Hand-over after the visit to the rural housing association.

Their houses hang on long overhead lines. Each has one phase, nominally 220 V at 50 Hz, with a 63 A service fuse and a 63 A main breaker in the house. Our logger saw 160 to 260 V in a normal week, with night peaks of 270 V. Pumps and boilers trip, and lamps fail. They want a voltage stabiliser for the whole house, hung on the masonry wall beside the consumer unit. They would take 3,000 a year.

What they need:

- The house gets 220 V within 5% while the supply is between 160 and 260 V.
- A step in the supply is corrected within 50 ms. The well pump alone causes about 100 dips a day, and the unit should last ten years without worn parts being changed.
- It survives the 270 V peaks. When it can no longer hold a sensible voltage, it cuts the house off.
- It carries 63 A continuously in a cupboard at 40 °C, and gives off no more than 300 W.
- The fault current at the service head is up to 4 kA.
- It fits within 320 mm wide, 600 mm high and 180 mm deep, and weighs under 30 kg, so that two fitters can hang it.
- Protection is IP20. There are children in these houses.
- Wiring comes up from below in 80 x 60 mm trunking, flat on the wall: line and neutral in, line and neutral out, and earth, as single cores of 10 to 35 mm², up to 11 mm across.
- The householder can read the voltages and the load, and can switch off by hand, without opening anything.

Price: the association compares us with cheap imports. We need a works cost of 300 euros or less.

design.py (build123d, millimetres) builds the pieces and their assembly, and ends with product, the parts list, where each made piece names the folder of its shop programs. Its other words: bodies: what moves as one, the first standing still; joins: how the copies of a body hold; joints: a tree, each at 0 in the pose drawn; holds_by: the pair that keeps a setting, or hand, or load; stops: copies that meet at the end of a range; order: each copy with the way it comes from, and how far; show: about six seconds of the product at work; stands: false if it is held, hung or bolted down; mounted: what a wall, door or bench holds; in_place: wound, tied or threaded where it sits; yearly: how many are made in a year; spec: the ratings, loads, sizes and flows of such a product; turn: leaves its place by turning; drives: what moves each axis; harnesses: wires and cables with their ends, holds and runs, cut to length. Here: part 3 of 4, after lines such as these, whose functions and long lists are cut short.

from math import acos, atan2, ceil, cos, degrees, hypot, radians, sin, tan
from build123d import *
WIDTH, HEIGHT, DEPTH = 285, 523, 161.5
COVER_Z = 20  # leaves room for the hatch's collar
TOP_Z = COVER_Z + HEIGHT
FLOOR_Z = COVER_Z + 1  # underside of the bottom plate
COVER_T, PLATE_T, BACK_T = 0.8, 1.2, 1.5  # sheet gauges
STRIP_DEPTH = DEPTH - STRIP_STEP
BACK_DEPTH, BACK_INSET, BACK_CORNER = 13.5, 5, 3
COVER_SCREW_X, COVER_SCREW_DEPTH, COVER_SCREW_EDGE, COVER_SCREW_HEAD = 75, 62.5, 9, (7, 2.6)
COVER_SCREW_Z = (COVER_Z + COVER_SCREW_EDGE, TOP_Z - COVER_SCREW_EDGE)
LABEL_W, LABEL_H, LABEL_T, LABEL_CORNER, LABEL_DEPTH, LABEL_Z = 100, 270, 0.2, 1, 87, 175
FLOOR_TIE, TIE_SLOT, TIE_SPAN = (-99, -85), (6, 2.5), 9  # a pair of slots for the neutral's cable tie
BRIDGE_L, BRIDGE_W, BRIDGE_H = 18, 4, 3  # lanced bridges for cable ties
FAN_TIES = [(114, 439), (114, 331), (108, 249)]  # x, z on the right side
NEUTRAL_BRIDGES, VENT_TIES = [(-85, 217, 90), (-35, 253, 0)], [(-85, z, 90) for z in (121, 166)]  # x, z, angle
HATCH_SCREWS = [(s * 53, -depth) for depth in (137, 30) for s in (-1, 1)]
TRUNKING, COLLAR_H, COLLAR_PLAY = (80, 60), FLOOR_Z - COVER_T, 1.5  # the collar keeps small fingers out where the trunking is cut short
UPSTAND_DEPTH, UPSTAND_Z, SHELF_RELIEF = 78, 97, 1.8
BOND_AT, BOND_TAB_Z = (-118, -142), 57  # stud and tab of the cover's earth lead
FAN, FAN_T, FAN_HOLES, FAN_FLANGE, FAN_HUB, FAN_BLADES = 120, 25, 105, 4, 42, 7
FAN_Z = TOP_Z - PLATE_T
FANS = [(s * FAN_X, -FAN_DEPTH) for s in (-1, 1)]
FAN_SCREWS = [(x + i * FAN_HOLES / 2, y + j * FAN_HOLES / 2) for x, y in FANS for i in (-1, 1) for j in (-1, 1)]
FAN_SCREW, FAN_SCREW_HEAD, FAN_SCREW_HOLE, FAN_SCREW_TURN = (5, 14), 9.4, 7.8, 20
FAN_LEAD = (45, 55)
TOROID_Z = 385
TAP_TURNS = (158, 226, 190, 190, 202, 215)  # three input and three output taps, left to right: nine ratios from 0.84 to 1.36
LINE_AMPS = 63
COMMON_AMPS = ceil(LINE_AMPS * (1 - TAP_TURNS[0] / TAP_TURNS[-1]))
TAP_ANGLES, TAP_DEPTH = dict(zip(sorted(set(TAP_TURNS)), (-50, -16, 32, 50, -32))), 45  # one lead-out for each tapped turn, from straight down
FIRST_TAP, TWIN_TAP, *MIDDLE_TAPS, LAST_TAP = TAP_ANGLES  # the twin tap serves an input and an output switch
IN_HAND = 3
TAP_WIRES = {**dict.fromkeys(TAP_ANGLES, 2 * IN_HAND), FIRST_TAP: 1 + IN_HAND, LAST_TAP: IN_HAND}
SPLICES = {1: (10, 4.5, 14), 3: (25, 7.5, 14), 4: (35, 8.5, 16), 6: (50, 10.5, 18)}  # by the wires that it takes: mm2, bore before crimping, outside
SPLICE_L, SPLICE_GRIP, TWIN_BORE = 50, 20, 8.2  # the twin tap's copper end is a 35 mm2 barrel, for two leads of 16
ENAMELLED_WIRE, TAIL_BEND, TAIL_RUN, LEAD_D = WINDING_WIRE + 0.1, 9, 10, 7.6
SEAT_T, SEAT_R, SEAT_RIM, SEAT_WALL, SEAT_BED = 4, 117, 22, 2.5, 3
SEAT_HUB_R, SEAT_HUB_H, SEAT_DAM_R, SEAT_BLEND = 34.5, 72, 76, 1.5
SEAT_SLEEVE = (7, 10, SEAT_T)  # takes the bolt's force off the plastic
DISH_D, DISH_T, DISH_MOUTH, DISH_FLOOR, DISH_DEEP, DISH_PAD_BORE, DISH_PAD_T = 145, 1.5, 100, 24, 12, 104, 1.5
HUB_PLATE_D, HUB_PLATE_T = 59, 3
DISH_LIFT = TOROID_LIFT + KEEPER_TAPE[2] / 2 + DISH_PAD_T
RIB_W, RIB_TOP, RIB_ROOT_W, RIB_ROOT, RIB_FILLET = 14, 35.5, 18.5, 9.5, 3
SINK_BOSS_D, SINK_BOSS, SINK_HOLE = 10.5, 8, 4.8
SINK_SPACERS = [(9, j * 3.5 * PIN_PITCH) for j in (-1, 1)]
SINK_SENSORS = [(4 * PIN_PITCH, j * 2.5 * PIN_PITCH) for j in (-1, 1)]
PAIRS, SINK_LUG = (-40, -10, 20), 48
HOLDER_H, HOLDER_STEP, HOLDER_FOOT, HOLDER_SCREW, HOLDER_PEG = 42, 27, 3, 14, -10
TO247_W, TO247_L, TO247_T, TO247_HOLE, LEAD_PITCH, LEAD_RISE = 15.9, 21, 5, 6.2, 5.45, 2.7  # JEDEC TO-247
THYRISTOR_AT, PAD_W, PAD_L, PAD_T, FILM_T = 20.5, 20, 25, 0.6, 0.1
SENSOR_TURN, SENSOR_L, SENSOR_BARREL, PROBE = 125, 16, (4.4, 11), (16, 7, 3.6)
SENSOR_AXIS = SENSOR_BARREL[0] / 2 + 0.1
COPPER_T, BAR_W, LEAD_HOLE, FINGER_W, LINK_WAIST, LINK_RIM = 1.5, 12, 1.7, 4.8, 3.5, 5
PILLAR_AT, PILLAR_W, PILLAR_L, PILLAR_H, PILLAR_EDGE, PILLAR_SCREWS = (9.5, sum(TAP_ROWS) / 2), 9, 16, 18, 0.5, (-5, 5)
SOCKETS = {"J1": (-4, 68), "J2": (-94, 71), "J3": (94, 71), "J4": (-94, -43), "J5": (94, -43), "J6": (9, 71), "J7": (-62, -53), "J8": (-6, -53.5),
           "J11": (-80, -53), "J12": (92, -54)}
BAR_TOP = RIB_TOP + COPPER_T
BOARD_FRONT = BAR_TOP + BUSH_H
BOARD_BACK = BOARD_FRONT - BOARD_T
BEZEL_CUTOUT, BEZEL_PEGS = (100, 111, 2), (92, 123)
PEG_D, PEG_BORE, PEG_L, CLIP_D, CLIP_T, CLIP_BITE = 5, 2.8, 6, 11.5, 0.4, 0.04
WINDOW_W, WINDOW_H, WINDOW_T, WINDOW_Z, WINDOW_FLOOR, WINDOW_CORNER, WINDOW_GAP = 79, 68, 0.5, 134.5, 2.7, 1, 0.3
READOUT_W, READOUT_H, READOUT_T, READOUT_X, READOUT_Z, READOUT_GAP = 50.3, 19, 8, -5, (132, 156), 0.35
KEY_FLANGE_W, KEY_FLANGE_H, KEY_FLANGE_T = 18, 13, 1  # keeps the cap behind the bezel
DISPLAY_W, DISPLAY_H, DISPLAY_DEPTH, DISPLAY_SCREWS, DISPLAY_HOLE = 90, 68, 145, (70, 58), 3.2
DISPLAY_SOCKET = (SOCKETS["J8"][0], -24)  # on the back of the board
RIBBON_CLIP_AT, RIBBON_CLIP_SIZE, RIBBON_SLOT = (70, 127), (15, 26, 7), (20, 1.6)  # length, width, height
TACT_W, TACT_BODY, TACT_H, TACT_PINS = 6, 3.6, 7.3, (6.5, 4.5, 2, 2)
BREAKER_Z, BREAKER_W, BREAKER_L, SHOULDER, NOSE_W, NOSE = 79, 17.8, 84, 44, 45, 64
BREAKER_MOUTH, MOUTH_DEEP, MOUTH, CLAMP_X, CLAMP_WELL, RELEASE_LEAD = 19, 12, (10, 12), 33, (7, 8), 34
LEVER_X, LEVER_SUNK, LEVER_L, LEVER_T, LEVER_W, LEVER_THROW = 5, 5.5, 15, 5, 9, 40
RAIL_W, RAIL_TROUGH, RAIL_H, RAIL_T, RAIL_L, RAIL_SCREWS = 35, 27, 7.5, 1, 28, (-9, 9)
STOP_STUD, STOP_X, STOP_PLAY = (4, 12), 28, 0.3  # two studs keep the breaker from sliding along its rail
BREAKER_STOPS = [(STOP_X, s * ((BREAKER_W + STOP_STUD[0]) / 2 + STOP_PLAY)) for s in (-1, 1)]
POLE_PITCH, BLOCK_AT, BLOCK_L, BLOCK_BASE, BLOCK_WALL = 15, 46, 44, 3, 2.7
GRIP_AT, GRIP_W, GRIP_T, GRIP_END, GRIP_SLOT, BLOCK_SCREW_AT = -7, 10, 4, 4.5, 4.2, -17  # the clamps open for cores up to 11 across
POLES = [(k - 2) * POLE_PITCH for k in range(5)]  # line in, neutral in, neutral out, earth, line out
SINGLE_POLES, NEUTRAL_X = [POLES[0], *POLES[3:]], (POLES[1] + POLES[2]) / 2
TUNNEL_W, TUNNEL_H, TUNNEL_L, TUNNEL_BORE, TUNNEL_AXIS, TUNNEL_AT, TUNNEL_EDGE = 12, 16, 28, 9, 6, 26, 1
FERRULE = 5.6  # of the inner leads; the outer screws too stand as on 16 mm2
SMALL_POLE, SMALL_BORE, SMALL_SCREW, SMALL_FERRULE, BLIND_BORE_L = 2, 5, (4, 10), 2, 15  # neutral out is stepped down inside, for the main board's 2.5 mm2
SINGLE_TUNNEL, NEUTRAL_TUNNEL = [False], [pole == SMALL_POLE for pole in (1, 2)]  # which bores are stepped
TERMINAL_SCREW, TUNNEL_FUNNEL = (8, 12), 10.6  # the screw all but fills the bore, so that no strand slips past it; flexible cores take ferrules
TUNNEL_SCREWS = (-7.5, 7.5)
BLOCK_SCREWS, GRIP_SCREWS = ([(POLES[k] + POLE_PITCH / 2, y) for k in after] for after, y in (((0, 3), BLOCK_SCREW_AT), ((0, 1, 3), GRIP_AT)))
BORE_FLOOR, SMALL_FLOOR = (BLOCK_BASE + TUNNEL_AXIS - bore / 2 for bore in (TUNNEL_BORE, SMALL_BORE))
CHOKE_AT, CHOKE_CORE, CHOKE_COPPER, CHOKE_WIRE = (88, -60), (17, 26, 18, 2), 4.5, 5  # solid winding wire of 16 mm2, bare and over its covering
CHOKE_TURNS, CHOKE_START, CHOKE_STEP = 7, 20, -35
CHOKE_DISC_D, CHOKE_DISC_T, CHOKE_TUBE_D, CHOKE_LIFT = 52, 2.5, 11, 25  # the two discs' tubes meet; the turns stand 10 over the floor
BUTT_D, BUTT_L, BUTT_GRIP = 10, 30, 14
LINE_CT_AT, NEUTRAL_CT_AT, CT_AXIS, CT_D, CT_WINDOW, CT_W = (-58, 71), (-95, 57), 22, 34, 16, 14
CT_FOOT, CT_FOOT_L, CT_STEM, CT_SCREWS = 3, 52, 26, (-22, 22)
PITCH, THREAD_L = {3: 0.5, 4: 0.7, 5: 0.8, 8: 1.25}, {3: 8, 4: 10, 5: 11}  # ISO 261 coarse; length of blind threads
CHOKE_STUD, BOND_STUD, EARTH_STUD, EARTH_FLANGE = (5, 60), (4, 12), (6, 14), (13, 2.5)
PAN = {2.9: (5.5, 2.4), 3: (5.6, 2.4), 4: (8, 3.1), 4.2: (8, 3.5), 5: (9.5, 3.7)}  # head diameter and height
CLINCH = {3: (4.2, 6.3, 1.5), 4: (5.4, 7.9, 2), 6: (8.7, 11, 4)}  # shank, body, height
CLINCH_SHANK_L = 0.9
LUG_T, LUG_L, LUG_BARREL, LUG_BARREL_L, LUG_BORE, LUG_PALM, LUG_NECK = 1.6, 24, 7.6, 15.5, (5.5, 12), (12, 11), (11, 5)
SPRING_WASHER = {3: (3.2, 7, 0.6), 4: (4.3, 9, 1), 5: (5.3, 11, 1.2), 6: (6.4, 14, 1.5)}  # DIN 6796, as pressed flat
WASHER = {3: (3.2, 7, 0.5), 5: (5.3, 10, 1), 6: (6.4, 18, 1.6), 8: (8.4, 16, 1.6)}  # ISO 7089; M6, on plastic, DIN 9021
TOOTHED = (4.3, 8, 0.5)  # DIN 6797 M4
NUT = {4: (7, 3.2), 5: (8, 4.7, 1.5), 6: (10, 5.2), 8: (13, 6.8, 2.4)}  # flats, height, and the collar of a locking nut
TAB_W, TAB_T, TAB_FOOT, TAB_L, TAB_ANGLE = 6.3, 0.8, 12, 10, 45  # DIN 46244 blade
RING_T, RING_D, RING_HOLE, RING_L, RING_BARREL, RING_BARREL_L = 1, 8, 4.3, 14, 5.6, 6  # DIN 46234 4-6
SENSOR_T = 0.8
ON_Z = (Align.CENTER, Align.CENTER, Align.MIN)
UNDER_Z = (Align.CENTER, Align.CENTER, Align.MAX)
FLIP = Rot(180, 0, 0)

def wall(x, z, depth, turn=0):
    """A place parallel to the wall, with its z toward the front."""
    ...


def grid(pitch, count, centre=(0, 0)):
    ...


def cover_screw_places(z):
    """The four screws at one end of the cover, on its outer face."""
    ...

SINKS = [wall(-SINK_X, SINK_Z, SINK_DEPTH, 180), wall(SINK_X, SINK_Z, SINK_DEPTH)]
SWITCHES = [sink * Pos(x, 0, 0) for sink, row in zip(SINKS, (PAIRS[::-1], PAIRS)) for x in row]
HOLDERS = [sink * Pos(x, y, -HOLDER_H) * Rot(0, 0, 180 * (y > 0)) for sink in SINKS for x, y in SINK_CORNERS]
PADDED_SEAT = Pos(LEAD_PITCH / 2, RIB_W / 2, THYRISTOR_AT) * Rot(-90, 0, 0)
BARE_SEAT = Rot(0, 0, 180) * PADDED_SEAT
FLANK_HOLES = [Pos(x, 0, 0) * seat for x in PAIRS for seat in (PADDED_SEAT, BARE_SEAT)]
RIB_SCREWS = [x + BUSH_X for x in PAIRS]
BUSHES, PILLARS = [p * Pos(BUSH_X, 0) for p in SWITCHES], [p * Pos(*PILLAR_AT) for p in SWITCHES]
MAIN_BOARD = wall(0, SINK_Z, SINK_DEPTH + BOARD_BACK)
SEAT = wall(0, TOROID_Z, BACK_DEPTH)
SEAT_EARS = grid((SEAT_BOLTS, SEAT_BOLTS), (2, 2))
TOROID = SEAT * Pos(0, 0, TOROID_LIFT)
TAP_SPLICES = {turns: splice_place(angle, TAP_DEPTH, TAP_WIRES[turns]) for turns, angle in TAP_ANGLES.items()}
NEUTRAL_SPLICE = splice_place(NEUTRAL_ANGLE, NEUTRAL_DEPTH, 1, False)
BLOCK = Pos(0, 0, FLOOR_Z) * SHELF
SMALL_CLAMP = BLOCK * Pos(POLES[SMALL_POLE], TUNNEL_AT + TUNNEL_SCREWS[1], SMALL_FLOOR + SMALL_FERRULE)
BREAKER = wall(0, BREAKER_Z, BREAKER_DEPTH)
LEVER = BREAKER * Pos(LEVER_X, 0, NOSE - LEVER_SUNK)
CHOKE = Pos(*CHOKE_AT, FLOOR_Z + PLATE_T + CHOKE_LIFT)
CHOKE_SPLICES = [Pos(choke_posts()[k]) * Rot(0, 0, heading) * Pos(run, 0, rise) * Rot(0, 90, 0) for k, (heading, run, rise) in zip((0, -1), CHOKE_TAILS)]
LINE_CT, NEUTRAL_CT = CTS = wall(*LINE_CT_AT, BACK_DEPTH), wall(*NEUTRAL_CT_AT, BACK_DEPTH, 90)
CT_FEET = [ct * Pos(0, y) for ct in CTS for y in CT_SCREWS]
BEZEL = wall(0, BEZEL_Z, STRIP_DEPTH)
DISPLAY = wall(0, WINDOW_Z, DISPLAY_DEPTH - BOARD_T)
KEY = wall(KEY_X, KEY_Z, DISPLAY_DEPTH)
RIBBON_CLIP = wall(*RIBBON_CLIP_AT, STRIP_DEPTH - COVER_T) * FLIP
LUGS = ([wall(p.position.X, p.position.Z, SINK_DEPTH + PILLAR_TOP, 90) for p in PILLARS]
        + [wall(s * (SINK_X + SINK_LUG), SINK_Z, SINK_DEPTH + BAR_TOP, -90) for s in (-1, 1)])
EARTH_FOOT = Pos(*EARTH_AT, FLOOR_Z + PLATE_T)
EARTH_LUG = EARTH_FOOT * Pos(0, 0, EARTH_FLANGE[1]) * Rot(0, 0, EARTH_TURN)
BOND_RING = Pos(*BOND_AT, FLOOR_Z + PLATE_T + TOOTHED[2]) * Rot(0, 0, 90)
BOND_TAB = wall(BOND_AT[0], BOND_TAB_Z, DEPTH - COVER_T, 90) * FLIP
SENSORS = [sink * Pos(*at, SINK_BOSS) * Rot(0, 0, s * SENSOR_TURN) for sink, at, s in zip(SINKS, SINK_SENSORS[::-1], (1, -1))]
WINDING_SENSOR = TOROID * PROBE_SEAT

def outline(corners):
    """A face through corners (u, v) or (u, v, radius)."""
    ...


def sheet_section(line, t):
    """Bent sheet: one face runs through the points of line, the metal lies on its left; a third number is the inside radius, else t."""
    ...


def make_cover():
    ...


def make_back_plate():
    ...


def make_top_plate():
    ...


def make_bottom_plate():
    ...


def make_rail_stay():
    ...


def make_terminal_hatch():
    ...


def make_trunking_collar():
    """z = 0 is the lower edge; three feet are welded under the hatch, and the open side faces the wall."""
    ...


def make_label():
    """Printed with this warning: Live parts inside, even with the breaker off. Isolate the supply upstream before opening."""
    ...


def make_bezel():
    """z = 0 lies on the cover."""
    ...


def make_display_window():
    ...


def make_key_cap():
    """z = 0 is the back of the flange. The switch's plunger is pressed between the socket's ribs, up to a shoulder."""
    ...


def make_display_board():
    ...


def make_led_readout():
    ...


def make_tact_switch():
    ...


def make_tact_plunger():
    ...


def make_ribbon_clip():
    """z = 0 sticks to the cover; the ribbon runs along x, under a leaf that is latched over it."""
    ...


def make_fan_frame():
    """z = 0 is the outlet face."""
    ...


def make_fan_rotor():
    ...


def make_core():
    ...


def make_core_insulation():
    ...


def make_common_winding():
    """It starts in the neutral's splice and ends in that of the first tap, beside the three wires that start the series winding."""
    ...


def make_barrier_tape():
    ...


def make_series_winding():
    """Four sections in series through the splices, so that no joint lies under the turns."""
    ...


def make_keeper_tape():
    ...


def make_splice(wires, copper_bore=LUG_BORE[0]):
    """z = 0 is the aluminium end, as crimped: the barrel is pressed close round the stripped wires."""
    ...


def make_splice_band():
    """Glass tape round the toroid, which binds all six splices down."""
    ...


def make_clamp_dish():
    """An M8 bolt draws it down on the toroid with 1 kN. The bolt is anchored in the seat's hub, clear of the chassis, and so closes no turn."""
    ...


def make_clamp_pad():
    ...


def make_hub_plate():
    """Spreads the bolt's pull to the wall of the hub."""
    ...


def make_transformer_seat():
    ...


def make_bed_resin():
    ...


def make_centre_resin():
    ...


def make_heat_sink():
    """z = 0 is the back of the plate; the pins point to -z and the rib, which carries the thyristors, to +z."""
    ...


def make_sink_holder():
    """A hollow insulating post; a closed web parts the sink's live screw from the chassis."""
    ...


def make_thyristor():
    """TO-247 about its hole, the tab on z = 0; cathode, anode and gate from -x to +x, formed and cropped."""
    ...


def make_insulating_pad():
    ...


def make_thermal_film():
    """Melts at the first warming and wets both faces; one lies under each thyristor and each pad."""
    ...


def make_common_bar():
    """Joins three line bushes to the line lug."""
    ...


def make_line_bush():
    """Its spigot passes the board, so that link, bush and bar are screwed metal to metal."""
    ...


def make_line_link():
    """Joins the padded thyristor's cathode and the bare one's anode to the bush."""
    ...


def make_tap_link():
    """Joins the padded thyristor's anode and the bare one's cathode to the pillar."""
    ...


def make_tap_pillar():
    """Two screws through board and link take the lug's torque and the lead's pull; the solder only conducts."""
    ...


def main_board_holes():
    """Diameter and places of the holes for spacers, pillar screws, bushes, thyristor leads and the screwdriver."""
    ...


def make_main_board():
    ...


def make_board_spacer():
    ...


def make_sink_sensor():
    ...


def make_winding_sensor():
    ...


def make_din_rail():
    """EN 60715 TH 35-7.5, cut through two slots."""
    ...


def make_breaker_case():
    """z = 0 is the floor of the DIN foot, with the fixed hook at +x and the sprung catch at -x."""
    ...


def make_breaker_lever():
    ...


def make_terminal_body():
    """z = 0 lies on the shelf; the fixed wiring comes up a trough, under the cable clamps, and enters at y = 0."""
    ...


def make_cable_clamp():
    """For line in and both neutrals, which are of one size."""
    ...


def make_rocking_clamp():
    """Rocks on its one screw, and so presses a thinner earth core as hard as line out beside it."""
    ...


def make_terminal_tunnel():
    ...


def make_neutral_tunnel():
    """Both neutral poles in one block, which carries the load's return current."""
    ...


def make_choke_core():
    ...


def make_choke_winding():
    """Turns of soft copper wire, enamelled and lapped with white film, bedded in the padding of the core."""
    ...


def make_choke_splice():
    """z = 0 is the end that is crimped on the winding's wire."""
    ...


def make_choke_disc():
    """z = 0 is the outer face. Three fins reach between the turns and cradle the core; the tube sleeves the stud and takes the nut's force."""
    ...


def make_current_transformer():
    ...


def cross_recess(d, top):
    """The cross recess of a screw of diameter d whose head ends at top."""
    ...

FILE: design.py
def make_pan_screw(d, length, tapping=False, head_size=None):
    head, high = head_size or PAN[d]
    tip = [(0.1 * d, -length), (d / 2, 0.8 * d - length)] if tapping else [(0.38 * d, -length), (d / 2, 0.12 * d - length)]
    with BuildPart() as screw:
        revolve(Plane.XZ * outline([(0, -length), *tip, (d / 2, 0), (head / 2, 0), (head / 2, high, 0.6 * high), (0, high)]))
        add(cross_recess(d, high), mode=Mode.SUBTRACT)
    return screw.part


def make_fan_screw():
    d, length = FAN_SCREW
    with BuildPart() as screw:
        revolve(Plane.XZ * outline([(0, -length), (0.36 * d, -length), (d / 2, 0.3 * d - length), (d / 2, (d - FAN_SCREW_HEAD) / 2), (FAN_SCREW_HEAD / 2, 0), (0, 0)]))
        add(cross_recess(d, 0), mode=Mode.SUBTRACT)
    return screw.part


def hexagon(flats, height):
    """A hexagon with both ends chamfered, on z = 0."""
    with BuildPart() as body:
        with BuildSketch():
            RegularPolygon(flats / 2, 6, major_radius=False)
        extrude(amount=height)
        r, c = 0.49 * flats, 0.1 * flats
        revolve(Plane.XZ * outline([(0, 0), (r, 0), (r + c, 0.7 * c), (r + c, height - 0.7 * c), (r, height), (0, height)]), mode=Mode.INTERSECT)
    return body.part


def make_hex_bolt(d, length, flats, head):
    with BuildPart() as bolt:
        add(hexagon(flats, head))
        Cylinder(d / 2, length, align=UNDER_Z)
        chamfer(bolt.edges().sort_by(Axis.Z)[0], d / 10)
    return bolt.part


def make_nut(d, flats, height, collar=0):
    with BuildPart() as nut:
        add(hexagon(flats, height))
        if collar:
            with Locations((0, 0, height)):
                Cone(0.47 * flats, 0.4 * flats, collar, align=ON_Z)
        Hole(d / 2)
    return nut.part


def make_set_screw(d, length):
    with BuildPart() as screw:
        Cylinder(d / 2, length, align=UNDER_Z)
        chamfer(screw.edges().sort_by(Axis.Z)[0], d / 10)
        with BuildSketch():
            RegularPolygon(d / 4, 6, major_radius=False)
        extrude(amount=-0.65 * d, mode=Mode.SUBTRACT)
    return screw.part


def make_washer(bore, outside, t):
    with BuildPart() as washer:
        Cylinder(outside / 2, t, align=ON_Z)
        Hole(bore / 2)
    return washer.part


def make_toothed_washer(bore, outside, t):
    tooth = (outside - bore) / 4
    with BuildPart() as washer:
        add(make_washer(bore, outside, t))
        with PolarLocations(outside / 2, 10):
            Box(2 * tooth, tooth, t, align=ON_Z, mode=Mode.SUBTRACT)
    return washer.part


def make_bond_tab():
    """The foot lies on z = 0, and the blade rises from the origin toward +x."""
    tip = Vector(TAB_L, 0).rotate(Axis.Z, TAB_ANGLE)
    with BuildPart() as tab:
        extrude(Plane.XZ * sheet_section([(-TAB_FOOT, 0), (0, 0), (tip.X, tip.Y)], TAB_T), TAB_W / 2, both=True)
    return tab.part


def make_push_on_clip():
    with BuildPart() as clip:
        add(make_washer(PEG_D - CLIP_BITE, CLIP_D, CLIP_T))
        with PolarLocations(PEG_D / 2, 6):
            Box(4, CLIP_T, 2, mode=Mode.SUBTRACT)
    return clip.part


def make_clinch_nut(d):
    shank, body, height = CLINCH[d]
    with BuildPart() as nut:
        Cylinder(body / 2, height, align=ON_Z)
        Cylinder(shank / 2, CLINCH_SHANK_L, align=UNDER_Z)
        Hole(d / 2)
    return nut.part


def make_stud(d, length):
    with BuildPart() as stud:
        Cylinder(d / 2, length, align=ON_Z)  # self-clinching: its flush head and groove lie in the sheet
        chamfer(stud.edges().sort_by(Axis.Z)[-1], 0.6)
    return stud.part


def make_earth_stud():
    """Welded on by its flange, whose face stays bright for the lug."""
    with BuildPart() as stud:
        Cylinder(EARTH_FLANGE[0] / 2, EARTH_FLANGE[1], align=ON_Z)
        Cylinder(EARTH_STUD[0] / 2, EARTH_FLANGE[1] + EARTH_STUD[1], align=ON_Z)
        chamfer(stud.edges().sort_by(Axis.Z)[-1], 0.6)
    return stud.part


def make_lug(hole):
    """Tubular lug for 16 mm2, its palm on z = 0 and its barrel along +x."""
    half = [(-LUG_PALM[0] / 2, LUG_PALM[1] / 2, LUG_NECK[1]), (LUG_PALM[0] / 2, LUG_PALM[1] / 2, 0), (LUG_NECK[0], LUG_NECK[1] / 2, 0)]
    with BuildPart() as lug:
        extrude(outline(half + [(x, -y, r) for x, y, r in half[::-1]]), LUG_T)
        with BuildSketch(Plane.YZ.offset(LUG_L)):
            with Locations((0, LUG_BARREL / 2 + 0.1)):
                Circle(LUG_BARREL / 2)
        extrude(amount=-LUG_BARREL_L)
        with Locations(Pos(LUG_L, 0, LUG_BARREL / 2 + 0.1) * Rot(0, 90, 0)):
            Hole(LUG_BORE[0] / 2, LUG_BORE[1])
        Hole(hole / 2)
    return lug.part


def make_ring_lug():
    """Sheet ring terminal for 4 mm2, its palm on z = 0 and its barrel along +x."""
    with BuildPart() as lug:
        with BuildSketch():
            Circle(RING_D / 2)
            Rectangle(RING_L - RING_BARREL_L / 2, RING_D / 2, align=(Align.MIN, Align.CENTER))
            Circle(RING_HOLE / 2, mode=Mode.SUBTRACT)
        extrude(amount=RING_T)
        with BuildSketch(Plane.YZ.offset(RING_L)):
            with Locations((0, RING_BARREL / 2 + 0.1)):
                Circle(RING_BARREL / 2)
                Circle(RING_BARREL / 2 - RING_T, mode=Mode.SUBTRACT)
        extrude(amount=-RING_BARREL_L)
    return lug.part


if __name__ == "__main__":
    m3x8, m3x12, m3x25, m4x8, m4x20, m5x12 = (make_pan_screw(*size) for size in ((3, 8), (3, 12), (3, 25), (4, 8), (4, 20), (5, 12)))
    sink_screw, display_screw = make_pan_screw(4.2, 19, True), make_pan_screw(2.9, 9.5, True)
    fan_screw, seat_bolt, set_screw = make_fan_screw(), make_hex_bolt(6, 14, 10, 4), make_set_screw(*TERMINAL_SCREW)
    cover_screw = make_pan_screw(4, 8, head_size=COVER_SCREW_HEAD)
    clinch = {d: make_clinch_nut(d) for d in CLINCH}
    washer = {d: make_washer(*size) for d, size in WASHER.items()}
    spring_washer = {d: make_washer(*size) for d, size in SPRING_WASHER.items()}
    toothed, sleeve, splice = make_toothed_washer(*TOOTHED), make_washer(*SEAT_SLEEVE), make_splice(2 * IN_HAND)
    fan_frame, fan_rotor, readout, clip = make_fan_frame(), make_fan_rotor(), make_led_readout(), make_push_on_clip()
    heat_sink, holder, thyristor, pad = make_heat_sink(), make_sink_holder(), make_thyristor(), make_insulating_pad()
    bar, link, pillar, spacer, sink_sensor = make_common_bar(), make_tap_link(), make_tap_pillar(), make_board_spacer(), make_sink_sensor()
    line_link, bush, film = make_line_link(), make_line_bush(), make_thermal_film()
    tunnel, choke_disc, lug, stop_stud = make_terminal_tunnel(), make_choke_disc(), make_lug(5.3), make_stud(*STOP_STUD)

    def up(z):
        return Pos(0, 0, z)

    cover_screws = [p for z in COVER_SCREW_Z for p in cover_screw_places(z)]
    hatch_screws = [Pos(*at, FLOOR_Z - COVER_T) * FLIP for at in HATCH_SCREWS]
    ears = [SEAT * Pos(*at) for at in SEAT_EARS]
    devices = [p * seat for p in SWITCHES for seat in (PADDED_SEAT * up(PAD_T + 2 * FILM_T), BARE_SEAT * up(FILM_T))]
    films = [p * seat for p in SWITCHES for seat in (PADDED_SEAT, PADDED_SEAT * up(FILM_T + PAD_T), BARE_SEAT)]
    spacers, pillar_screws = (main_board_holes()[name][1] for name in ("spacers", "pillars"))
    rail_screws = [wall(0, BREAKER_Z + z, UPSTAND_DEPTH) for z in RAIL_SCREWS]
    clamps = [BLOCK * Pos(x, TUNNEL_AT + y, BORE_FLOOR + FERRULE) for x in POLES for y in TUNNEL_SCREWS if (x, y) != (POLES[SMALL_POLE], TUNNEL_SCREWS[1])]
    choke_top, choke_ends = CHOKE * up(CHOKE_LIFT), (Rot(0, 0, CHOKE_START), Rot(0, 0, CHOKE_START + CHOKE_TURNS * CHOKE_STEP) * FLIP)
    dish_floor, hub_plate = SEAT * up(DISH_LIFT - DISH_DEEP + DISH_T), SEAT * up(SEAT_HUB_H - SEAT_WALL - HUB_PLATE_T)

    assembly = Compound(children=[
        up(COVER_Z + BACK_INSET) * make_back_plate(),  # Back plate-1
        up(TOP_Z) * make_top_plate(),  # Top plate-1
        up(FLOOR_Z) * make_bottom_plate(),  # Bottom plate-1
        Pos(0, -BACK_DEPTH, UPSTAND_Z) * make_rail_stay(),  # Rail stay-1
        up(COVER_Z) * make_cover(),  # Cover-1
        up(FLOOR_Z - COVER_T) * make_terminal_hatch(),  # Terminal hatch-1
        up(FLOOR_Z - COVER_T - COLLAR_H) * make_trunking_collar(),  # Trunking collar-1
        Pos(WIDTH / 2, -LABEL_DEPTH, LABEL_Z) * Rot(0, 90, 0) * make_label(),  # Label-1
        *[p * cover_screw for p in cover_screws],  # Cover screw
        *[p * up(-COVER_T - PLATE_T) * FLIP * clinch[4] for p in cover_screws],  # Cover nut
        *[p * toothed for p in hatch_screws],  # Hatch washer
        *[p * up(TOOTHED[2]) * cover_screw for p in hatch_screws],  # Hatch screw
        *[Pos(*at, FLOOR_Z + PLATE_T) * clinch[4] for at in HATCH_SCREWS],  # Hatch nut

        *[Pos(*at, FAN_Z) * fan_frame for at in FANS],  # Fan frame
        *[Pos(*at, FAN_Z) * fan_rotor for at in FANS],  # Fan rotor
        *[Pos(*at, TOP_Z) * Rot(0, 0, FAN_SCREW_TURN) * fan_screw for at in FAN_SCREWS],  # Fan screw

        TOROID * make_core(),  # Core-1
        TOROID * make_core_insulation(),  # Core insulation-1
        TOROID * make_common_winding(),  # Common winding-1
        TOROID * make_barrier_tape(),  # Barrier tape-1
        TOROID * make_series_winding(),  # Series winding-1
        TOROID * make_keeper_tape(),  # Keeper tape-1

        TOROID * TAP_SPLICES[FIRST_TAP] * make_splice(TAP_WIRES[FIRST_TAP]),  # First tap splice-1
        TOROID * TAP_SPLICES[TWIN_TAP] * make_splice(TAP_WIRES[TWIN_TAP], TWIN_BORE),  # Twin tap splice-1
        *[TOROID * TAP_SPLICES[turns] * splice for turns in MIDDLE_TAPS],  # Tap splice
        TOROID * TAP_SPLICES[LAST_TAP] * make_splice(TAP_WIRES[LAST_TAP]),  # Last tap splice-1
        TOROID * NEUTRAL_SPLICE * make_splice(1),  # Neutral splice-1
        TOROID * make_splice_band(),  # Splice band-1
        SEAT * make_transformer_seat(),  # Transformer seat-1
        SEAT * make_bed_resin(),  # Bed resin-1
        SEAT * make_centre_resin(),  # Centre resin-1
        WINDING_SENSOR * make_winding_sensor(),  # Winding sensor-1
        SEAT * up(DISH_LIFT - DISH_PAD_T) * make_clamp_pad(),  # Clamp pad-1
        SEAT * up(DISH_LIFT) * make_clamp_dish(),  # Clamp dish-1
        dish_floor * washer[8],  # Clamp washer-1
        dish_floor * up(WASHER[8][2]) * make_hex_bolt(8, 70, 13, 5.3),  # Clamp bolt-1
        hub_plate * make_hub_plate(),  # Hub plate-1
        hub_plate * FLIP * make_nut(8, *NUT[8]),  # Clamp nut-1
        *[p * sleeve for p in ears],  # Seat sleeve
        *[p * up(SEAT_T) * washer[6] for p in ears],  # Seat washer
        *[p * up(SEAT_T + WASHER[6][2]) * spring_washer[6] for p in ears],  # Seat lock washer
        *[p * up(SEAT_T + WASHER[6][2] + SPRING_WASHER[6][2]) * seat_bolt for p in ears],  # Seat bolt
        *[p * up(-BACK_T) * FLIP * clinch[6] for p in ears],  # Seat nut

        *[p * holder for p in HOLDERS],  # Sink holder
        *[p * Pos(0, HOLDER_SCREW, HOLDER_FOOT) * m4x8 for p in HOLDERS],  # Holder screw
        *[p * Pos(0, HOLDER_SCREW, -BACK_T) * FLIP * clinch[4] for p in HOLDERS],  # Holder nut
        *[p * heat_sink for p in SINKS],  # Heat sink
        *[p * up(HOLDER_H + SINK_BOSS) * sink_screw for p in HOLDERS],  # Sink screw
        *[p * film for p in films],  # Thermal film
        *[p * PADDED_SEAT * up(FILM_T) * pad for p in SWITCHES],  # Insulating pad
        *[p * thyristor for p in devices],  # Thyristor
        *[p * up(TO247_T) * spring_washer[3] for p in devices],  # Thyristor washer
        *[p * up(TO247_T + SPRING_WASHER[3][2]) * m3x12 for p in devices],  # Thyristor screw
        *[p * sink_sensor for p in SENSORS],  # Sink sensor
        *[p * up(SENSOR_T) * m3x8 for p in SENSORS],  # Sensor screw
        *[p * up(RIB_TOP) * bar for p in SINKS],  # Common bar
        *[p * up(SINK_BOSS) * spacer for p in spacers],  # Board spacer
        MAIN_BOARD * make_main_board(),  # Main board-1
        *[p * up(BOARD_FRONT) * m3x8 for p in spacers],  # Board screw
        *[p * up(BAR_TOP) * bush for p in BUSHES],  # Line bush
        *[p * up(BOARD_FRONT) * line_link for p in SWITCHES],  # Line link
        *[p * up(BOARD_FRONT + COPPER_T) * spring_washer[4] for p in BUSHES],  # Link washer
        *[p * up(BOARD_FRONT + COPPER_T + SPRING_WASHER[4][2]) * m4x20 for p in BUSHES],  # Link screw
        *[p * up(BOARD_FRONT) * link for p in SWITCHES],  # Tap link
        *[p * up(BOARD_FRONT + COPPER_T) * pillar for p in PILLARS],  # Tap pillar
        *[p * up(BOARD_BACK) * FLIP * m3x8 for p in pillar_screws],  # Pillar screw
        *[p * lug for p in LUGS],  # Cable lug
        *[p * up(LUG_T) * spring_washer[5] for p in LUGS],  # Lug washer
        *[p * up(LUG_T + SPRING_WASHER[5][2]) * m5x12 for p in LUGS],  # Lug screw

        wall(0, BREAKER_Z, UPSTAND_DEPTH) * make_din_rail(),  # DIN rail-1
        *[p * up(RAIL_T) * m4x8 for p in rail_screws],  # Rail screw
        *[p * up(-2 * PLATE_T) * FLIP * clinch[4] for p in rail_screws],  # Rail nut
        *[wall(x, BREAKER_Z + z, UPSTAND_DEPTH - PLATE_T) * stop_stud for x, z in BREAKER_STOPS],  # Breaker stop
        BREAKER * make_breaker_case(),  # Breaker case-1
        LEVER * Rot(0, -LEVER_THROW, 0) * make_breaker_lever(),  # Breaker lever-1
        BLOCK * make_terminal_body(),  # Terminal body-1
        *[BLOCK * Pos(x, TUNNEL_AT, BLOCK_BASE) * tunnel for x in SINGLE_POLES],  # Terminal tunnel
        BLOCK * Pos(NEUTRAL_X, TUNNEL_AT, BLOCK_BASE) * make_neutral_tunnel(),  # Neutral tunnel-1
        *[p * up(TERMINAL_SCREW[1]) * set_screw for p in clamps],  # Terminal screw
        SMALL_CLAMP * up(SMALL_SCREW[1]) * make_set_screw(*SMALL_SCREW),  # Small terminal screw-1
        *[BLOCK * Pos(*at, BLOCK_BASE) * m3x8 for at in BLOCK_SCREWS],  # Block screw
        *[BLOCK * Pos(*at, -PLATE_T) * FLIP * clinch[3] for at in BLOCK_SCREWS + GRIP_SCREWS],  # Block nut
        BLOCK * Pos(POLES[1], GRIP_AT, BLOCK_BASE) * make_cable_clamp(),  # Cable clamp-1
        BLOCK * Pos(*GRIP_SCREWS[-1], BLOCK_BASE) * make_rocking_clamp(),  # Rocking clamp-1
        *[BLOCK * Pos(*at, BLOCK_BASE + GRIP_T) * m3x25 for at in GRIP_SCREWS],  # Cable clamp screw
        CHOKE * make_choke_core(),  # Choke core-1
        CHOKE * make_choke_winding(),  # Choke winding-1
        *[CHOKE * p * make_choke_splice() for p in CHOKE_SPLICES],  # Choke splice
        *[CHOKE * p * up(-CHOKE_LIFT) * choke_disc for p in choke_ends],  # Choke disc
        Pos(*CHOKE_AT, FLOOR_Z) * make_stud(*CHOKE_STUD),  # Choke stud-1
        choke_top * washer[5],  # Choke washer-1
        choke_top * up(WASHER[5][2]) * make_nut(5, *NUT[5]),  # Choke nut-1
        *[p * make_current_transformer() for p in CTS],  # Current transformer
        *[p * up(CT_FOOT) * m3x8 for p in CT_FEET],  # CT screw
        *[p * up(-BACK_T) * FLIP * clinch[3] for p in CT_FEET],  # CT nut
        EARTH_FOOT * make_earth_stud(),  # Earth stud-1
        EARTH_LUG * make_lug(6.4),  # Earth lug-1
        EARTH_LUG * up(LUG_T) * spring_washer[6],  # Earth washer-1
        EARTH_LUG * up(LUG_T + SPRING_WASHER[6][2]) * make_nut(6, *NUT[6]),  # Earth nut-1
        Pos(*BOND_AT, FLOOR_Z) * make_stud(*BOND_STUD),  # Bond stud-1
        BOND_RING * up(-TOOTHED[2]) * toothed,  # Bond washer-1
        BOND_RING * make_ring_lug(),  # Bond lug-1
        BOND_RING * up(RING_T) * make_nut(4, *NUT[4]),  # Bond nut-1
        BOND_TAB * make_bond_tab(),  # Bond tab-1
        RIBBON_CLIP * make_ribbon_clip(),  # Ribbon clip-1

        BEZEL * make_bezel(),  # Bezel-1
        *[BEZEL * Pos(*at, -COVER_T) * FLIP * clip for at in grid(BEZEL_PEGS, (2, 2))],  # Bezel clip
        wall(0, WINDOW_Z, STRIP_DEPTH + WINDOW_FLOOR) * make_display_window(),  # Display window-1
        DISPLAY * make_display_board(),  # Display board-1
        *[DISPLAY * Pos(*at) * FLIP * display_screw for at in grid(DISPLAY_SCREWS, (2, 2))],  # Display screw
        *[wall(READOUT_X, z, DISPLAY_DEPTH) * readout for z in READOUT_Z],  # LED readout
        KEY * make_tact_switch(),  # Tact switch-1
        KEY * make_tact_plunger(),  # Tact plunger-1
        KEY * up(TACT_H - KEY_FLANGE_T) * make_key_cap(),  # Key cap-1
    ])


# ======== Product

def copies(name, count):
    return [f"{name}-{k + 1}" for k in range(count)]


def point(place, *at):
    return [round(v, 2) for v in (place * Pos(*at)).position]


def way(place, *along):
    return [round(v, 4) for v in (place * Pos(*along)).position - place.position]


def put(names, source, travel):
    return {"put": [names] if isinstance(names, str) else names, "from": source, "travel": travel}


def made(name, material, finish, **more):
    return {name: {"folder": name.lower().replace(" ", "_"), "material": material, "finish": finish, **more}}


def tapped(place, d, deep):
    return {"male": False, "d": d, "pitch": PITCH[d], "from": point(place, 0, 0, 0), "to": point(place, 0, 0, -deep)}


def tunnel_threads(stepped):
    return [tapped(Pos(x, y, TUNNEL_H), d, 7) for (x, _), small in zip(grid((POLE_PITCH, 0), (len(stepped), 1)), stepped)
            for y, (d, _) in zip(TUNNEL_SCREWS, (TERMINAL_SCREW, SMALL_SCREW if small else TERMINAL_SCREW))]


FRONT, REAR, ABOVE, BELOW, LEFT, RIGHT = [0, -1, 0], [0, 1, 0], [0, 0, 1], [0, 0, -1], [-1, 0, 0], [1, 0, 0]
CHASSIS_PAINT = "#4a4b4f paint"
FAN_UNIT = "fan 120x120x25 12 V 3 W 2200 rpm, brushless motor, ball bearings"
BREAKER_UNIT = "miniature circuit breaker 1P B63 230 V 63 A 4.5 kA, with built-in 230 V shunt release and its trip lead"
TACT_UNIT = "tact switch 6x6x7.3, 12 V 50 mA, with return dome"
STUDS = ["Choke stud-1", "Bond stud-1"]
SPLICE_OF = dict(zip(TAP_ANGLES, ["First tap splice-1", "Twin tap splice-1", *copies("Tap splice", 2), "Last tap splice-1"]))
PADDED, BARE = range(1, 13, 2), range(2, 13, 2)
ON_TOP = [*BARE[:3], *PADDED[3:]]


def end_plate_steps(name, first_nut):
    nuts = copies("Cover nut", 8)[first_nut:first_nut + 4]
    return [{"put": [name]}, put(nuts[:2], REAR, 6), put(nuts[2], RIGHT, 6), put(nuts[3], LEFT, 6)]


def sink_steps(k):
    films, padded, bare = copies("Thermal film", 18)[9 * k:9 * k + 9], *((ABOVE, BELOW) if k else (BELOW, ABOVE))
    steps = [{"put": [f"Heat sink-{k + 1}"]}, put(films[0::3], padded, 50), put(copies("Insulating pad", 6)[3 * k:3 * k + 3], padded, 50),
             put(films[1::3], padded, 50), put(films[2::3], bare, 50)]
    steps += [put(f"{name}-{k + 1}", FRONT, 50) for name in ("Sink sensor", "Sensor screw", "Common bar")]
    return steps + [put(copies("Board spacer", 4)[2 * k:2 * k + 2], FRONT, 50)]


def thyristor_screw_steps():
    return [put([f"{name}-{n}" for n in range(1, 13) if (n in ON_TOP) == (source is ABOVE)], source, 75)
            for source in (ABOVE, BELOW) for name in ("Thyristor washer", "Thyristor screw")]


def end(copy, by, place, at, out, **more):
    return {"on": copy, "by": by, "at": point(place, *at), "out": way(place, *out), **more}


def terminal_end(pole):
    x = POLES[pole]
    tunnel = f"Terminal tunnel-{SINGLE_POLES.index(x) + 1}" if x in SINGLE_POLES else "Neutral tunnel-1"
    middle = SMALL_FLOOR + SMALL_FERRULE / 2 if pole == SMALL_POLE else BORE_FLOOR + FERRULE / 2
    return end(tunnel, "ferrule", BLOCK, (x, TUNNEL_AT + TUNNEL_L / 2, middle), (0, 1, 0))


def breaker_end(side):
    return end("Breaker case-1", "ferrule", BREAKER, (side * (BREAKER_L / 2 - MOUTH_DEEP), 0, BREAKER_MOUTH), (side, 0, 0))


def lug_end(copy, lug_copy, place, size="M5", **more):
    return end(copy, f"ring {size}", place, (LUG_L, 0, LUG_BARREL / 2), (1, 0, 0), drawn=lug_copy, row=way(place, 0, 0, 1), **more)


def splice_end(copy, place, aside=0):
    return end(copy, "lead", TOROID * place, (aside, 0, SPLICE_L), (0, 0, 1))


def choke_end(k):
    return end(f"Choke splice-{k + 1}", "lead", CHOKE * CHOKE_SPLICES[k], (0, 0, BUTT_L), (0, 0, 1))


def ct_end(k):
    return end(f"Current transformer-{k + 1}", "lead", CTS[k], (0, 0, CT_AXIS + CT_D / 2), (0, 0, 1))


def socket_end(ref, board="Main board-1", **more):
    return {"board": board, "ref": ref, **more}


def tie(x, z, angle, bundle, rise=BRIDGE_H):
    place = wall(x, z, BACK_DEPTH + rise, angle)
    return {"tie": "Back plate-1", "at": point(place, 0, 0, bundle / 2), "along": way(place, 1, 0, 0)}


def power_lead(name, net, first, last, via, wire="16 mm2 silicone white", amps=LINE_AMPS, dressed=False):
    return {"name": name, "after": "Earth nut-1", "ends": {"a": first, "b": last}, "runs": [{"via": ["a", *via, "b"], "dressed": dressed}],
            "wires": [[net, "a.1", "b.1", wire, amps]]}


def signal_pair(name, nets, unit, ref, run, holds=None, wires=("AWG24 PTFE 600 V white", "AWG24 PTFE 600 V black"), amps=0.1):
    return {"name": name, "after": "Earth nut-1", "ends": {"unit": unit, "board": socket_end(ref, keyed="no lead reaches another socket of its kind")},
            "holds": holds or {}, "runs": [{"via": ["unit", *run, "board"], "cover": "sleeve"}],
            "wires": [[net, f"unit.{k + 1}", f"board.{k + 1}", wires[k], amps] for k, net in enumerate(nets)]}


def fan_lead(k, s):
    holds = {name: tie(s * x, z, 90, THIN_BUNDLE) for name, (x, z) in zip(("high", "middle", "low"), FAN_TIES)}
    unit = end(f"Fan frame-{k + 1}", "lead", Pos(*FANS[k], FAN_Z), (s * FAN_LEAD[0], FAN_LEAD[1], -FAN_T), BELOW)
    run = [85, [s * 119, -24, 479], "high", 112, [s * 121, -19, TOROID_Z], "middle", 88, [s * 119, -22, 287], "low",
           150, [s * 112, -45, 227], [s * 114, -100, 239], [s * 104, -122, 233]]
    return signal_pair(("Left fan", "Right fan")[k], ("+12V", "FAN"), unit, f"J{k + 2}", run, holds, ("AWG24 red", "AWG24 black"), 0.25)


def tap_lead(k, turns):
    """Its lug is crimped once the toroid is taped. The twin tap's two leads leave their splice side by side."""
    aside = (k - TAP_TURNS.index(turns) - (TAP_TURNS.count(turns) - 1) / 2) * LEAD_D
    return power_lead(f"Tap lead {k + 1}", f"TAP{turns}", splice_end(SPLICE_OF[turns], TAP_SPLICES[turns], aside),
                      lug_end(f"Tap pillar-{k + 1}", f"Cable lug-{k + 1}", LUGS[k], fitted_in_place=True), TAP_LEADS[k])


def ribbon_way(*places):
    """The ribbon stands on edge at the height of its clip, below the links and lugs."""
    return [[x, -depth, RIBBON_CLIP_AT[1]] for x, depth in places]


TAP_LEADS = [[145], [120], [107], [135, [-8, -130, 251], [22, -128, 217]], [125], [150]]
NEUTRAL_BUNDLE, THIN_BUNDLE = 12.2, 4
COVER_EARTH_L, RIBBON_L = 340, 205  # both stay plugged until the cover is clear of the chassis

# Supply: 160 to 260 V, 63 A, from fixed wiring at the terminal block (line in, neutral in, neutral out, earth, line out).
# Line: terminal, breaker, choke, through the current transformer, input bar, a thyristor pair, winding, a thyristor pair, output bar, terminal.
# Earth: terminal to the M6 stud of the chassis; the cover has a lead from a stud of its own, the hatch toothed washers under its screws.
# The main board takes its line from the input bar and its neutral at J1, and makes 12 V 1 A for fans and gate drive and 3.3 V for the controller.
# Fans: J2, J3. Thermistors: input sink J4, output sink J5, winding J6. Readouts and menu key: ribbon at J8.
# Current transformers: line J7, common winding J11. The breaker's shunt release: J12.
# J9 (12 V) and J10 (programming) are used on the bench only, with the mains off. The controller's firmware is no part of this design.
harnesses = [
    power_lead("Line in", "L_MAINS", terminal_end(0), breaker_end(-1),
               [173, [-33, -126, 65], [-43, -137, 65.5], [-59, -142, 62], [-81, -141, 56], [-94, -130, 62], [-94, -115, 72], [-81, -104.5, 79]], dressed=True),
    power_lead("Breaker to choke", "L_SWITCHED", breaker_end(1), choke_end(0), [104]),
    power_lead("Choke to input bar", "L_IN", choke_end(1), lug_end("Common bar-1", "Cable lug-7", LUGS[6]),
               [210, [10, -34, 63], point(LINE_CT, 20, 0, CT_AXIS), point(LINE_CT, -8, 0, CT_AXIS), [-88, -55, 74], [-104, -83, 89]], dressed=True),
    power_lead("Line out", "L_OUT", lug_end("Common bar-2", "Cable lug-8", LUGS[7]), terminal_end(4), [156, [104, -112, 95], [60, -140, 67], [36, -133, 65]]),
    *[tap_lead(k, turns) for k, turns in enumerate(TAP_TURNS)],
    power_lead("Earth", "PE", terminal_end(3), lug_end("Earth stud-1", "Earth lug-1", EARTH_LUG, "M6"), [106, [18, -127, 63], [27, -137, 57], [41, -139, 45], [60, -138, 33]],
               "16 mm2 silicone green-yellow", 0),
    {"name": "Cover earth", "after": "Bond nut-1",
     "ends": {"stud": end("Bond stud-1", "ring M4", BOND_RING, (RING_L, 0, RING_BARREL / 2), (1, 0, 0), drawn="Bond lug-1", row=ABOVE),
              "tab": end("Bond tab-1", "spade 6.3", BOND_TAB * Rot(0, -TAB_ANGLE, 0), (TAB_L, 0, TAB_T / 2), (1, 0, 0))},
     "runs": [{"via": ["stud", COVER_EARTH_L, *[[BOND_AT[0], -depth, z] for depth, z in ((113, 45), (116, 203), (148, 203), (138, 83))], "tab"],
               "dressed": True}],
     "wires": [["PE", "stud.1", "tab.1", "4 mm2 silicone green-yellow", 0]]},
    {"name": "Neutral", "after": "Seat bolt-4",
     "ends": {"in": terminal_end(1), "out": terminal_end(2), "board": socket_end("J1", by="flag", exit=ABOVE, after="Earth nut-1"),
              "winding": splice_end("Neutral splice-1", NEUTRAL_SPLICE)},
     "holds": {"fork": {"at": [-72, -133, 32], "along": [-0.8, 0.55, -0.25]},
               "floor": {"tie": "Bottom plate-1", "at": [*FLOOR_TIE, FLOOR_Z + PLATE_T + NEUTRAL_BUNDLE / 2], "along": REAR},
               "low": tie(*VENT_TIES[0], NEUTRAL_BUNDLE, 0), "middle": tie(*VENT_TIES[1], NEUTRAL_BUNDLE, 0),  # each through two inlet slots, in the cool air
               "high": tie(*NEUTRAL_BRIDGES[0], NEUTRAL_BUNDLE), "branch": tie(*NEUTRAL_BRIDGES[1], THIN_BUNDLE)},
     "runs": [["in", 92, [-17, -128, 63], [-26, -138, 58], [-41, -140, 46], "fork"], ["out", 100, [-1, -130, 62], [-10, -138, 48], [-40, -140, 37], "fork"],
              {"via": ["fork", 60, [-93, -110, 29], "floor", 138, [-96, -43, 34], point(NEUTRAL_CT, -CT_W / 2, 0, CT_AXIS), point(NEUTRAL_CT, CT_W / 2, 0, CT_AXIS),
                       "low", 45, "middle", 51.5, "high"], "cover": "sleeve"},
              ["high", 99, [-80, -42, 271], "winding"],
              ["high", 72, [-72, -21, 246], "branch", 125, [-12, -45, 251], [-8, -96, 249], "board"]],
     "wires": [["N", "in.1", "winding.1", "16 mm2 silicone blue", COMMON_AMPS],  # as thick as the line, so that the breaker protects it
               ["N>GND", "out.1", "board.1", "2.5 mm2 silicone blue", 0.2]]},  # behind the board's three fuses
    fan_lead(0, -1), fan_lead(1, 1),
    *[signal_pair(f"{side} sink sensor", (f"NTC{k + 1}", "GND"), end(f"Sink sensor-{k + 1}", "lead", SENSORS[k], (SENSOR_L, 0, SENSOR_AXIS), (1, 0, 0)), f"J{k + 4}",
                  [95, [s * 88, -78, 95], [s * 88, -98, 91], [s * 89, -116, 99]]) for k, (side, s) in enumerate((("Input", -1), ("Output", 1)))],
    signal_pair("Winding sensor", ("NTC3", "GND"), end("Winding sensor-1", "lead", WINDING_SENSOR, (PROBE[0] / 2, 0, PROBE[2] / 2), (1, 0, 0)), "J6", [72]),
    signal_pair("Line current", ("CT_IN", "VMID"), ct_end(0), "J7", [88, [-60, -86, 88], [-62, -114, 92]]),
    signal_pair("Winding current", ("CT_COMMON", "VMID"), ct_end(1), "J11", [102, [-88, -76, 62], [-80, -92, 86], [-80, -114, 92]]),
    power_lead("Shunt release", "TRIP_COIL", end("Breaker case-1", "lead", BREAKER, (BREAKER_L / 2, 0, RELEASE_LEAD), (1, 0, 0)),
               socket_end("J12", by="flag", exit=BELOW), [66], "0.75 mm2 silicone red", 0),
    {"name": "Display ribbon", "after": "Earth nut-1",
     "ends": {"board": socket_end("J8", exit=ABOVE), "display": socket_end("J1", "Display board-1", exit=ABOVE)},
     "holds": {"clip": {"by": "Ribbon clip-1", "at": point(RIBBON_CLIP, 0, 0, RIBBON_CLIP_SIZE[2] / 2), "along": LEFT, "row": ABOVE}},
     "runs": [{"via": ["board", RIBBON_L, *ribbon_way((SOCKETS["J8"][0], 112), (26, 121), (108, 124), (121, 136), (108, 147)), "clip",
                       100, *ribbon_way((54, 146), (44, 129), (20, 132), (DISPLAY_SOCKET[0], 132)), "display"], "cover": "sleeve", "dressed": True}],
     "cables": [{"kind": "ribbon 14-way", "from": "board", "to": "display", "amps": 0.2}]},
]

product = {
    "name": "Wall-mounted thyristor voltage stabiliser 220 V 63 A",
    "yearly": 3000,
    "pieces": {
        **made("Back plate", "steel DC01", CHASSIS_PAINT),
        **made("Top plate", "steel DC01", CHASSIS_PAINT),
        **made("Bottom plate", "steel DC01", CHASSIS_PAINT),
        **made("Rail stay", "steel DC01", CHASSIS_PAINT),
        **made("Cover", "steel DC01", "#e4e4e4 paint"),
        **made("Terminal hatch", "steel DC01", CHASSIS_PAINT),
        **made("Trunking collar", "steel DC01", CHASSIS_PAINT),
        **made("Label", "PET", "#45474a plastic"),
        **made("Bezel", "ABS V0", "#c9c9c9 plastic"),
        **made("Display window", "PC V0", "#3c0c12 plastic"),  # dark red filter film that the readouts shine through
        **made("Key cap", "ABS V0", "#2e2a2c plastic"),
        **made("Display board", "FR4", "#1f7a36 plastic"),
        **made("Core", "grain-oriented electrical steel", "steel"),
        **made("Core insulation", "insulation winding", "#d8cfae plastic"),
        **made("Common winding", "aluminium winding", "#7a2c14 plastic"),
        **made("Barrier tape", "insulation winding", "#d8cfae plastic"),
        **made("Series winding", "aluminium winding", "#5c1e10 plastic"),
        **made("Keeper tape", "insulation winding", "#c9a35f plastic"),
        **made("Splice band", "insulation winding", "#e8e4d4 plastic"),
        **made("Clamp dish", "steel DC01", "zinc steel"),
        **made("Clamp pad", "rubber EPDM", "black rubber"),
        **made("Hub plate", "mild steel S235", "zinc steel"),
        **made("Transformer seat", "PA6-GF30 V0", "#626a68 plastic"),
        **made("Bed resin", "cast polyurethane", "black plastic"),
        **made("Centre resin", "cast polyurethane", "black plastic"),
        **made("Heat sink", "aluminium A356", "aluminium",
               threads=[tapped(place, 3, THREAD_L[3]) for place in FLANK_HOLES] + [tapped(Pos(x, 0, RIB_TOP), 4, THREAD_L[4]) for x in RIB_SCREWS]
               + [tapped(Pos(*at, SINK_BOSS), 3, SINK_BOSS) for at in SINK_SPACERS + SINK_SENSORS]
               + [tapped(Pos(SINK_LUG, 0, RIB_TOP), 5, THREAD_L[5])]),
        **made("Sink holder", "PA6 V0", "white plastic"),
        **made("Common bar", "copper ETP", "tin"),
        **made("Line bush", "brass C360", "tin"),
        **made("Line link", "copper ETP", "tin"),
        **made("Tap link", "copper ETP", "tin"),
        **made("Tap pillar", "brass C360", "tin",
               threads=[tapped(Pos(0, 0, PILLAR_H), 5, THREAD_L[5])] + [tapped(Pos(0, y) * FLIP, 3, THREAD_L[3]) for y in PILLAR_SCREWS]),
        **made("Main board", "FR4", "#1f7a36 plastic"),
        **made("Terminal body", "PA6 V0", "#e6e4da plastic"),
        **made("Terminal tunnel", "brass C360", "nickel", threads=tunnel_threads(SINGLE_TUNNEL)),
        **made("Neutral tunnel", "brass C360", "nickel", threads=tunnel_threads(NEUTRAL_TUNNEL)),
        **made("Cable clamp", "GPO-3 laminate", "#a8382c plastic"),
        **made("Rocking clamp", "GPO-3 laminate", "#a8382c plastic"),
        **made("Choke core", "powder core iron", "#58c070 plastic"),
        **made("Choke winding", "copper winding", "white plastic"),
        **made("Choke disc", "PA6-GF30 V0", "#626a68 plastic"),
        "Fan frame": {"bought": FAN_UNIT, "material": "PBT-GF30", "finish": "black plastic", "grams": 105},
        "Fan rotor": {"bought": FAN_UNIT, "material": "PBT-GF30", "finish": "black plastic", "grams": 50},
        "Fan screw": {"bought": "countersunk thread-cutting fan screw 5x14, cross recess", "material": "steel", "finish": "zinc steel", "grams": 2.3,
                      "threads": [{"male": True, "d": 5, "pitch": -1.6, "from": [0, 0, -2.2], "to": [0, 0, -14]}]},
        **{name: {"bought": "pan head screw JIS B1111 M4x8, cross recess", "material": "steel", "finish": "zinc steel", "grams": 1.3,
                  "threads": [{"male": True, "d": 4, "pitch": 0.7, "from": [0, 0, 0], "to": [0, 0, -8]}]} for name in ("Cover screw", "Hatch screw")},
        "Thyristor": {"bought": "thyristor TO-247 1200 V 80 A rms, junction 150 C, gate 50 mA", "material": "epoxy moulding compound", "finish": "black plastic", "grams": 6},
        "Insulating pad": {"bought": "alumina thermal pad TO-247 20x25x0.6", "material": "ceramic Al2O3", "finish": "white plastic", "grams": 1.1},

        "Thermal film": {"bought": "phase-change thermal paste film for TO-247, 0.1 thick, 0.08 K/W", "finish": "grey plastic", "grams": 0.08},
        **{name: {"bought": f"insulated bimetal crimp splice, aluminium {SPLICES[wires][0]} mm2 (bore {SPLICES[wires][1]}) to copper {copper} mm2, grease-filled",
                  "material": "aluminium", "finish": "black plastic", "grams": grams}
           for name, wires, copper, grams in (("Neutral splice", 1, 16, 14), ("First tap splice", TAP_WIRES[FIRST_TAP], 16, 18), ("Twin tap splice", TAP_WIRES[TWIN_TAP], 35, 26),
                                              ("Tap splice", 2 * IN_HAND, 16, 22), ("Last tap splice", TAP_WIRES[LAST_TAP], 16, 14))},
        "Choke splice": {"bought": "insulated copper crimp butt splice 16 mm2", "material": "copper", "finish": "#2450b0 plastic", "grams": 7},
        "Ribbon clip": {"bought": "self-adhesive flat cable clip for 20 wide, latching", "material": "PA6", "finish": "white plastic", "grams": 1.5},
        "Seat sleeve": {"bought": "steel compression limiter for M6, 7x10x4", "material": "steel", "finish": "zinc steel", "grams": 1.3},
        "Earth stud": {"bought": "earthing weld stud M6x14 with flange 13x2.5", "material": "steel", "finish": "zinc steel", "grams": 5.2,
                       "threads": [{"male": True, "d": 6, "pitch": 1, "from": [0, 0, EARTH_FLANGE[1]], "to": [0, 0, EARTH_FLANGE[1] + EARTH_STUD[1]]}]},
        "Breaker case": {"bought": BREAKER_UNIT, "material": "PA6", "finish": "#dcdcdc plastic", "grams": 112},
        "Breaker lever": {"bought": BREAKER_UNIT, "material": "PA6", "finish": "#77787a plastic", "grams": 3},
        "DIN rail": {"bought": "DIN rail EN 60715 35x7.5, slotted, 28 long", "material": "steel", "finish": "zinc steel", "grams": 9},
        "Current transformer": {"bought": "current transformer 100 A 1:2000, window 16, with foot and leads", "finish": "black plastic", "grams": 40},
        "Sink sensor": {"bought": "NTC thermistor 10k in ring lug M3, insulated for 2.7 kV AC, with 600 V leads", "finish": "tin", "grams": 1.5},
        "Winding sensor": {"bought": "NTC thermistor 10k winding probe, insulated for 2.5 kV AC, with 600 V leads", "finish": "black plastic", "grams": 1},
        "LED readout": {"bought": "LED display, four digits of 14.2 mm, red, common anode, 2 V 20 mA", "finish": "#b01018 plastic", "grams": 8},
        "Tact switch": {"bought": TACT_UNIT, "finish": "black plastic", "grams": 0.25},
        "Tact plunger": {"bought": TACT_UNIT, "finish": "black plastic", "grams": 0.06},
        "Bezel clip": {"bought": "push-on spring clip for 5 mm pegs", "material": "spring steel", "finish": "blackened steel", "grams": 0.3},
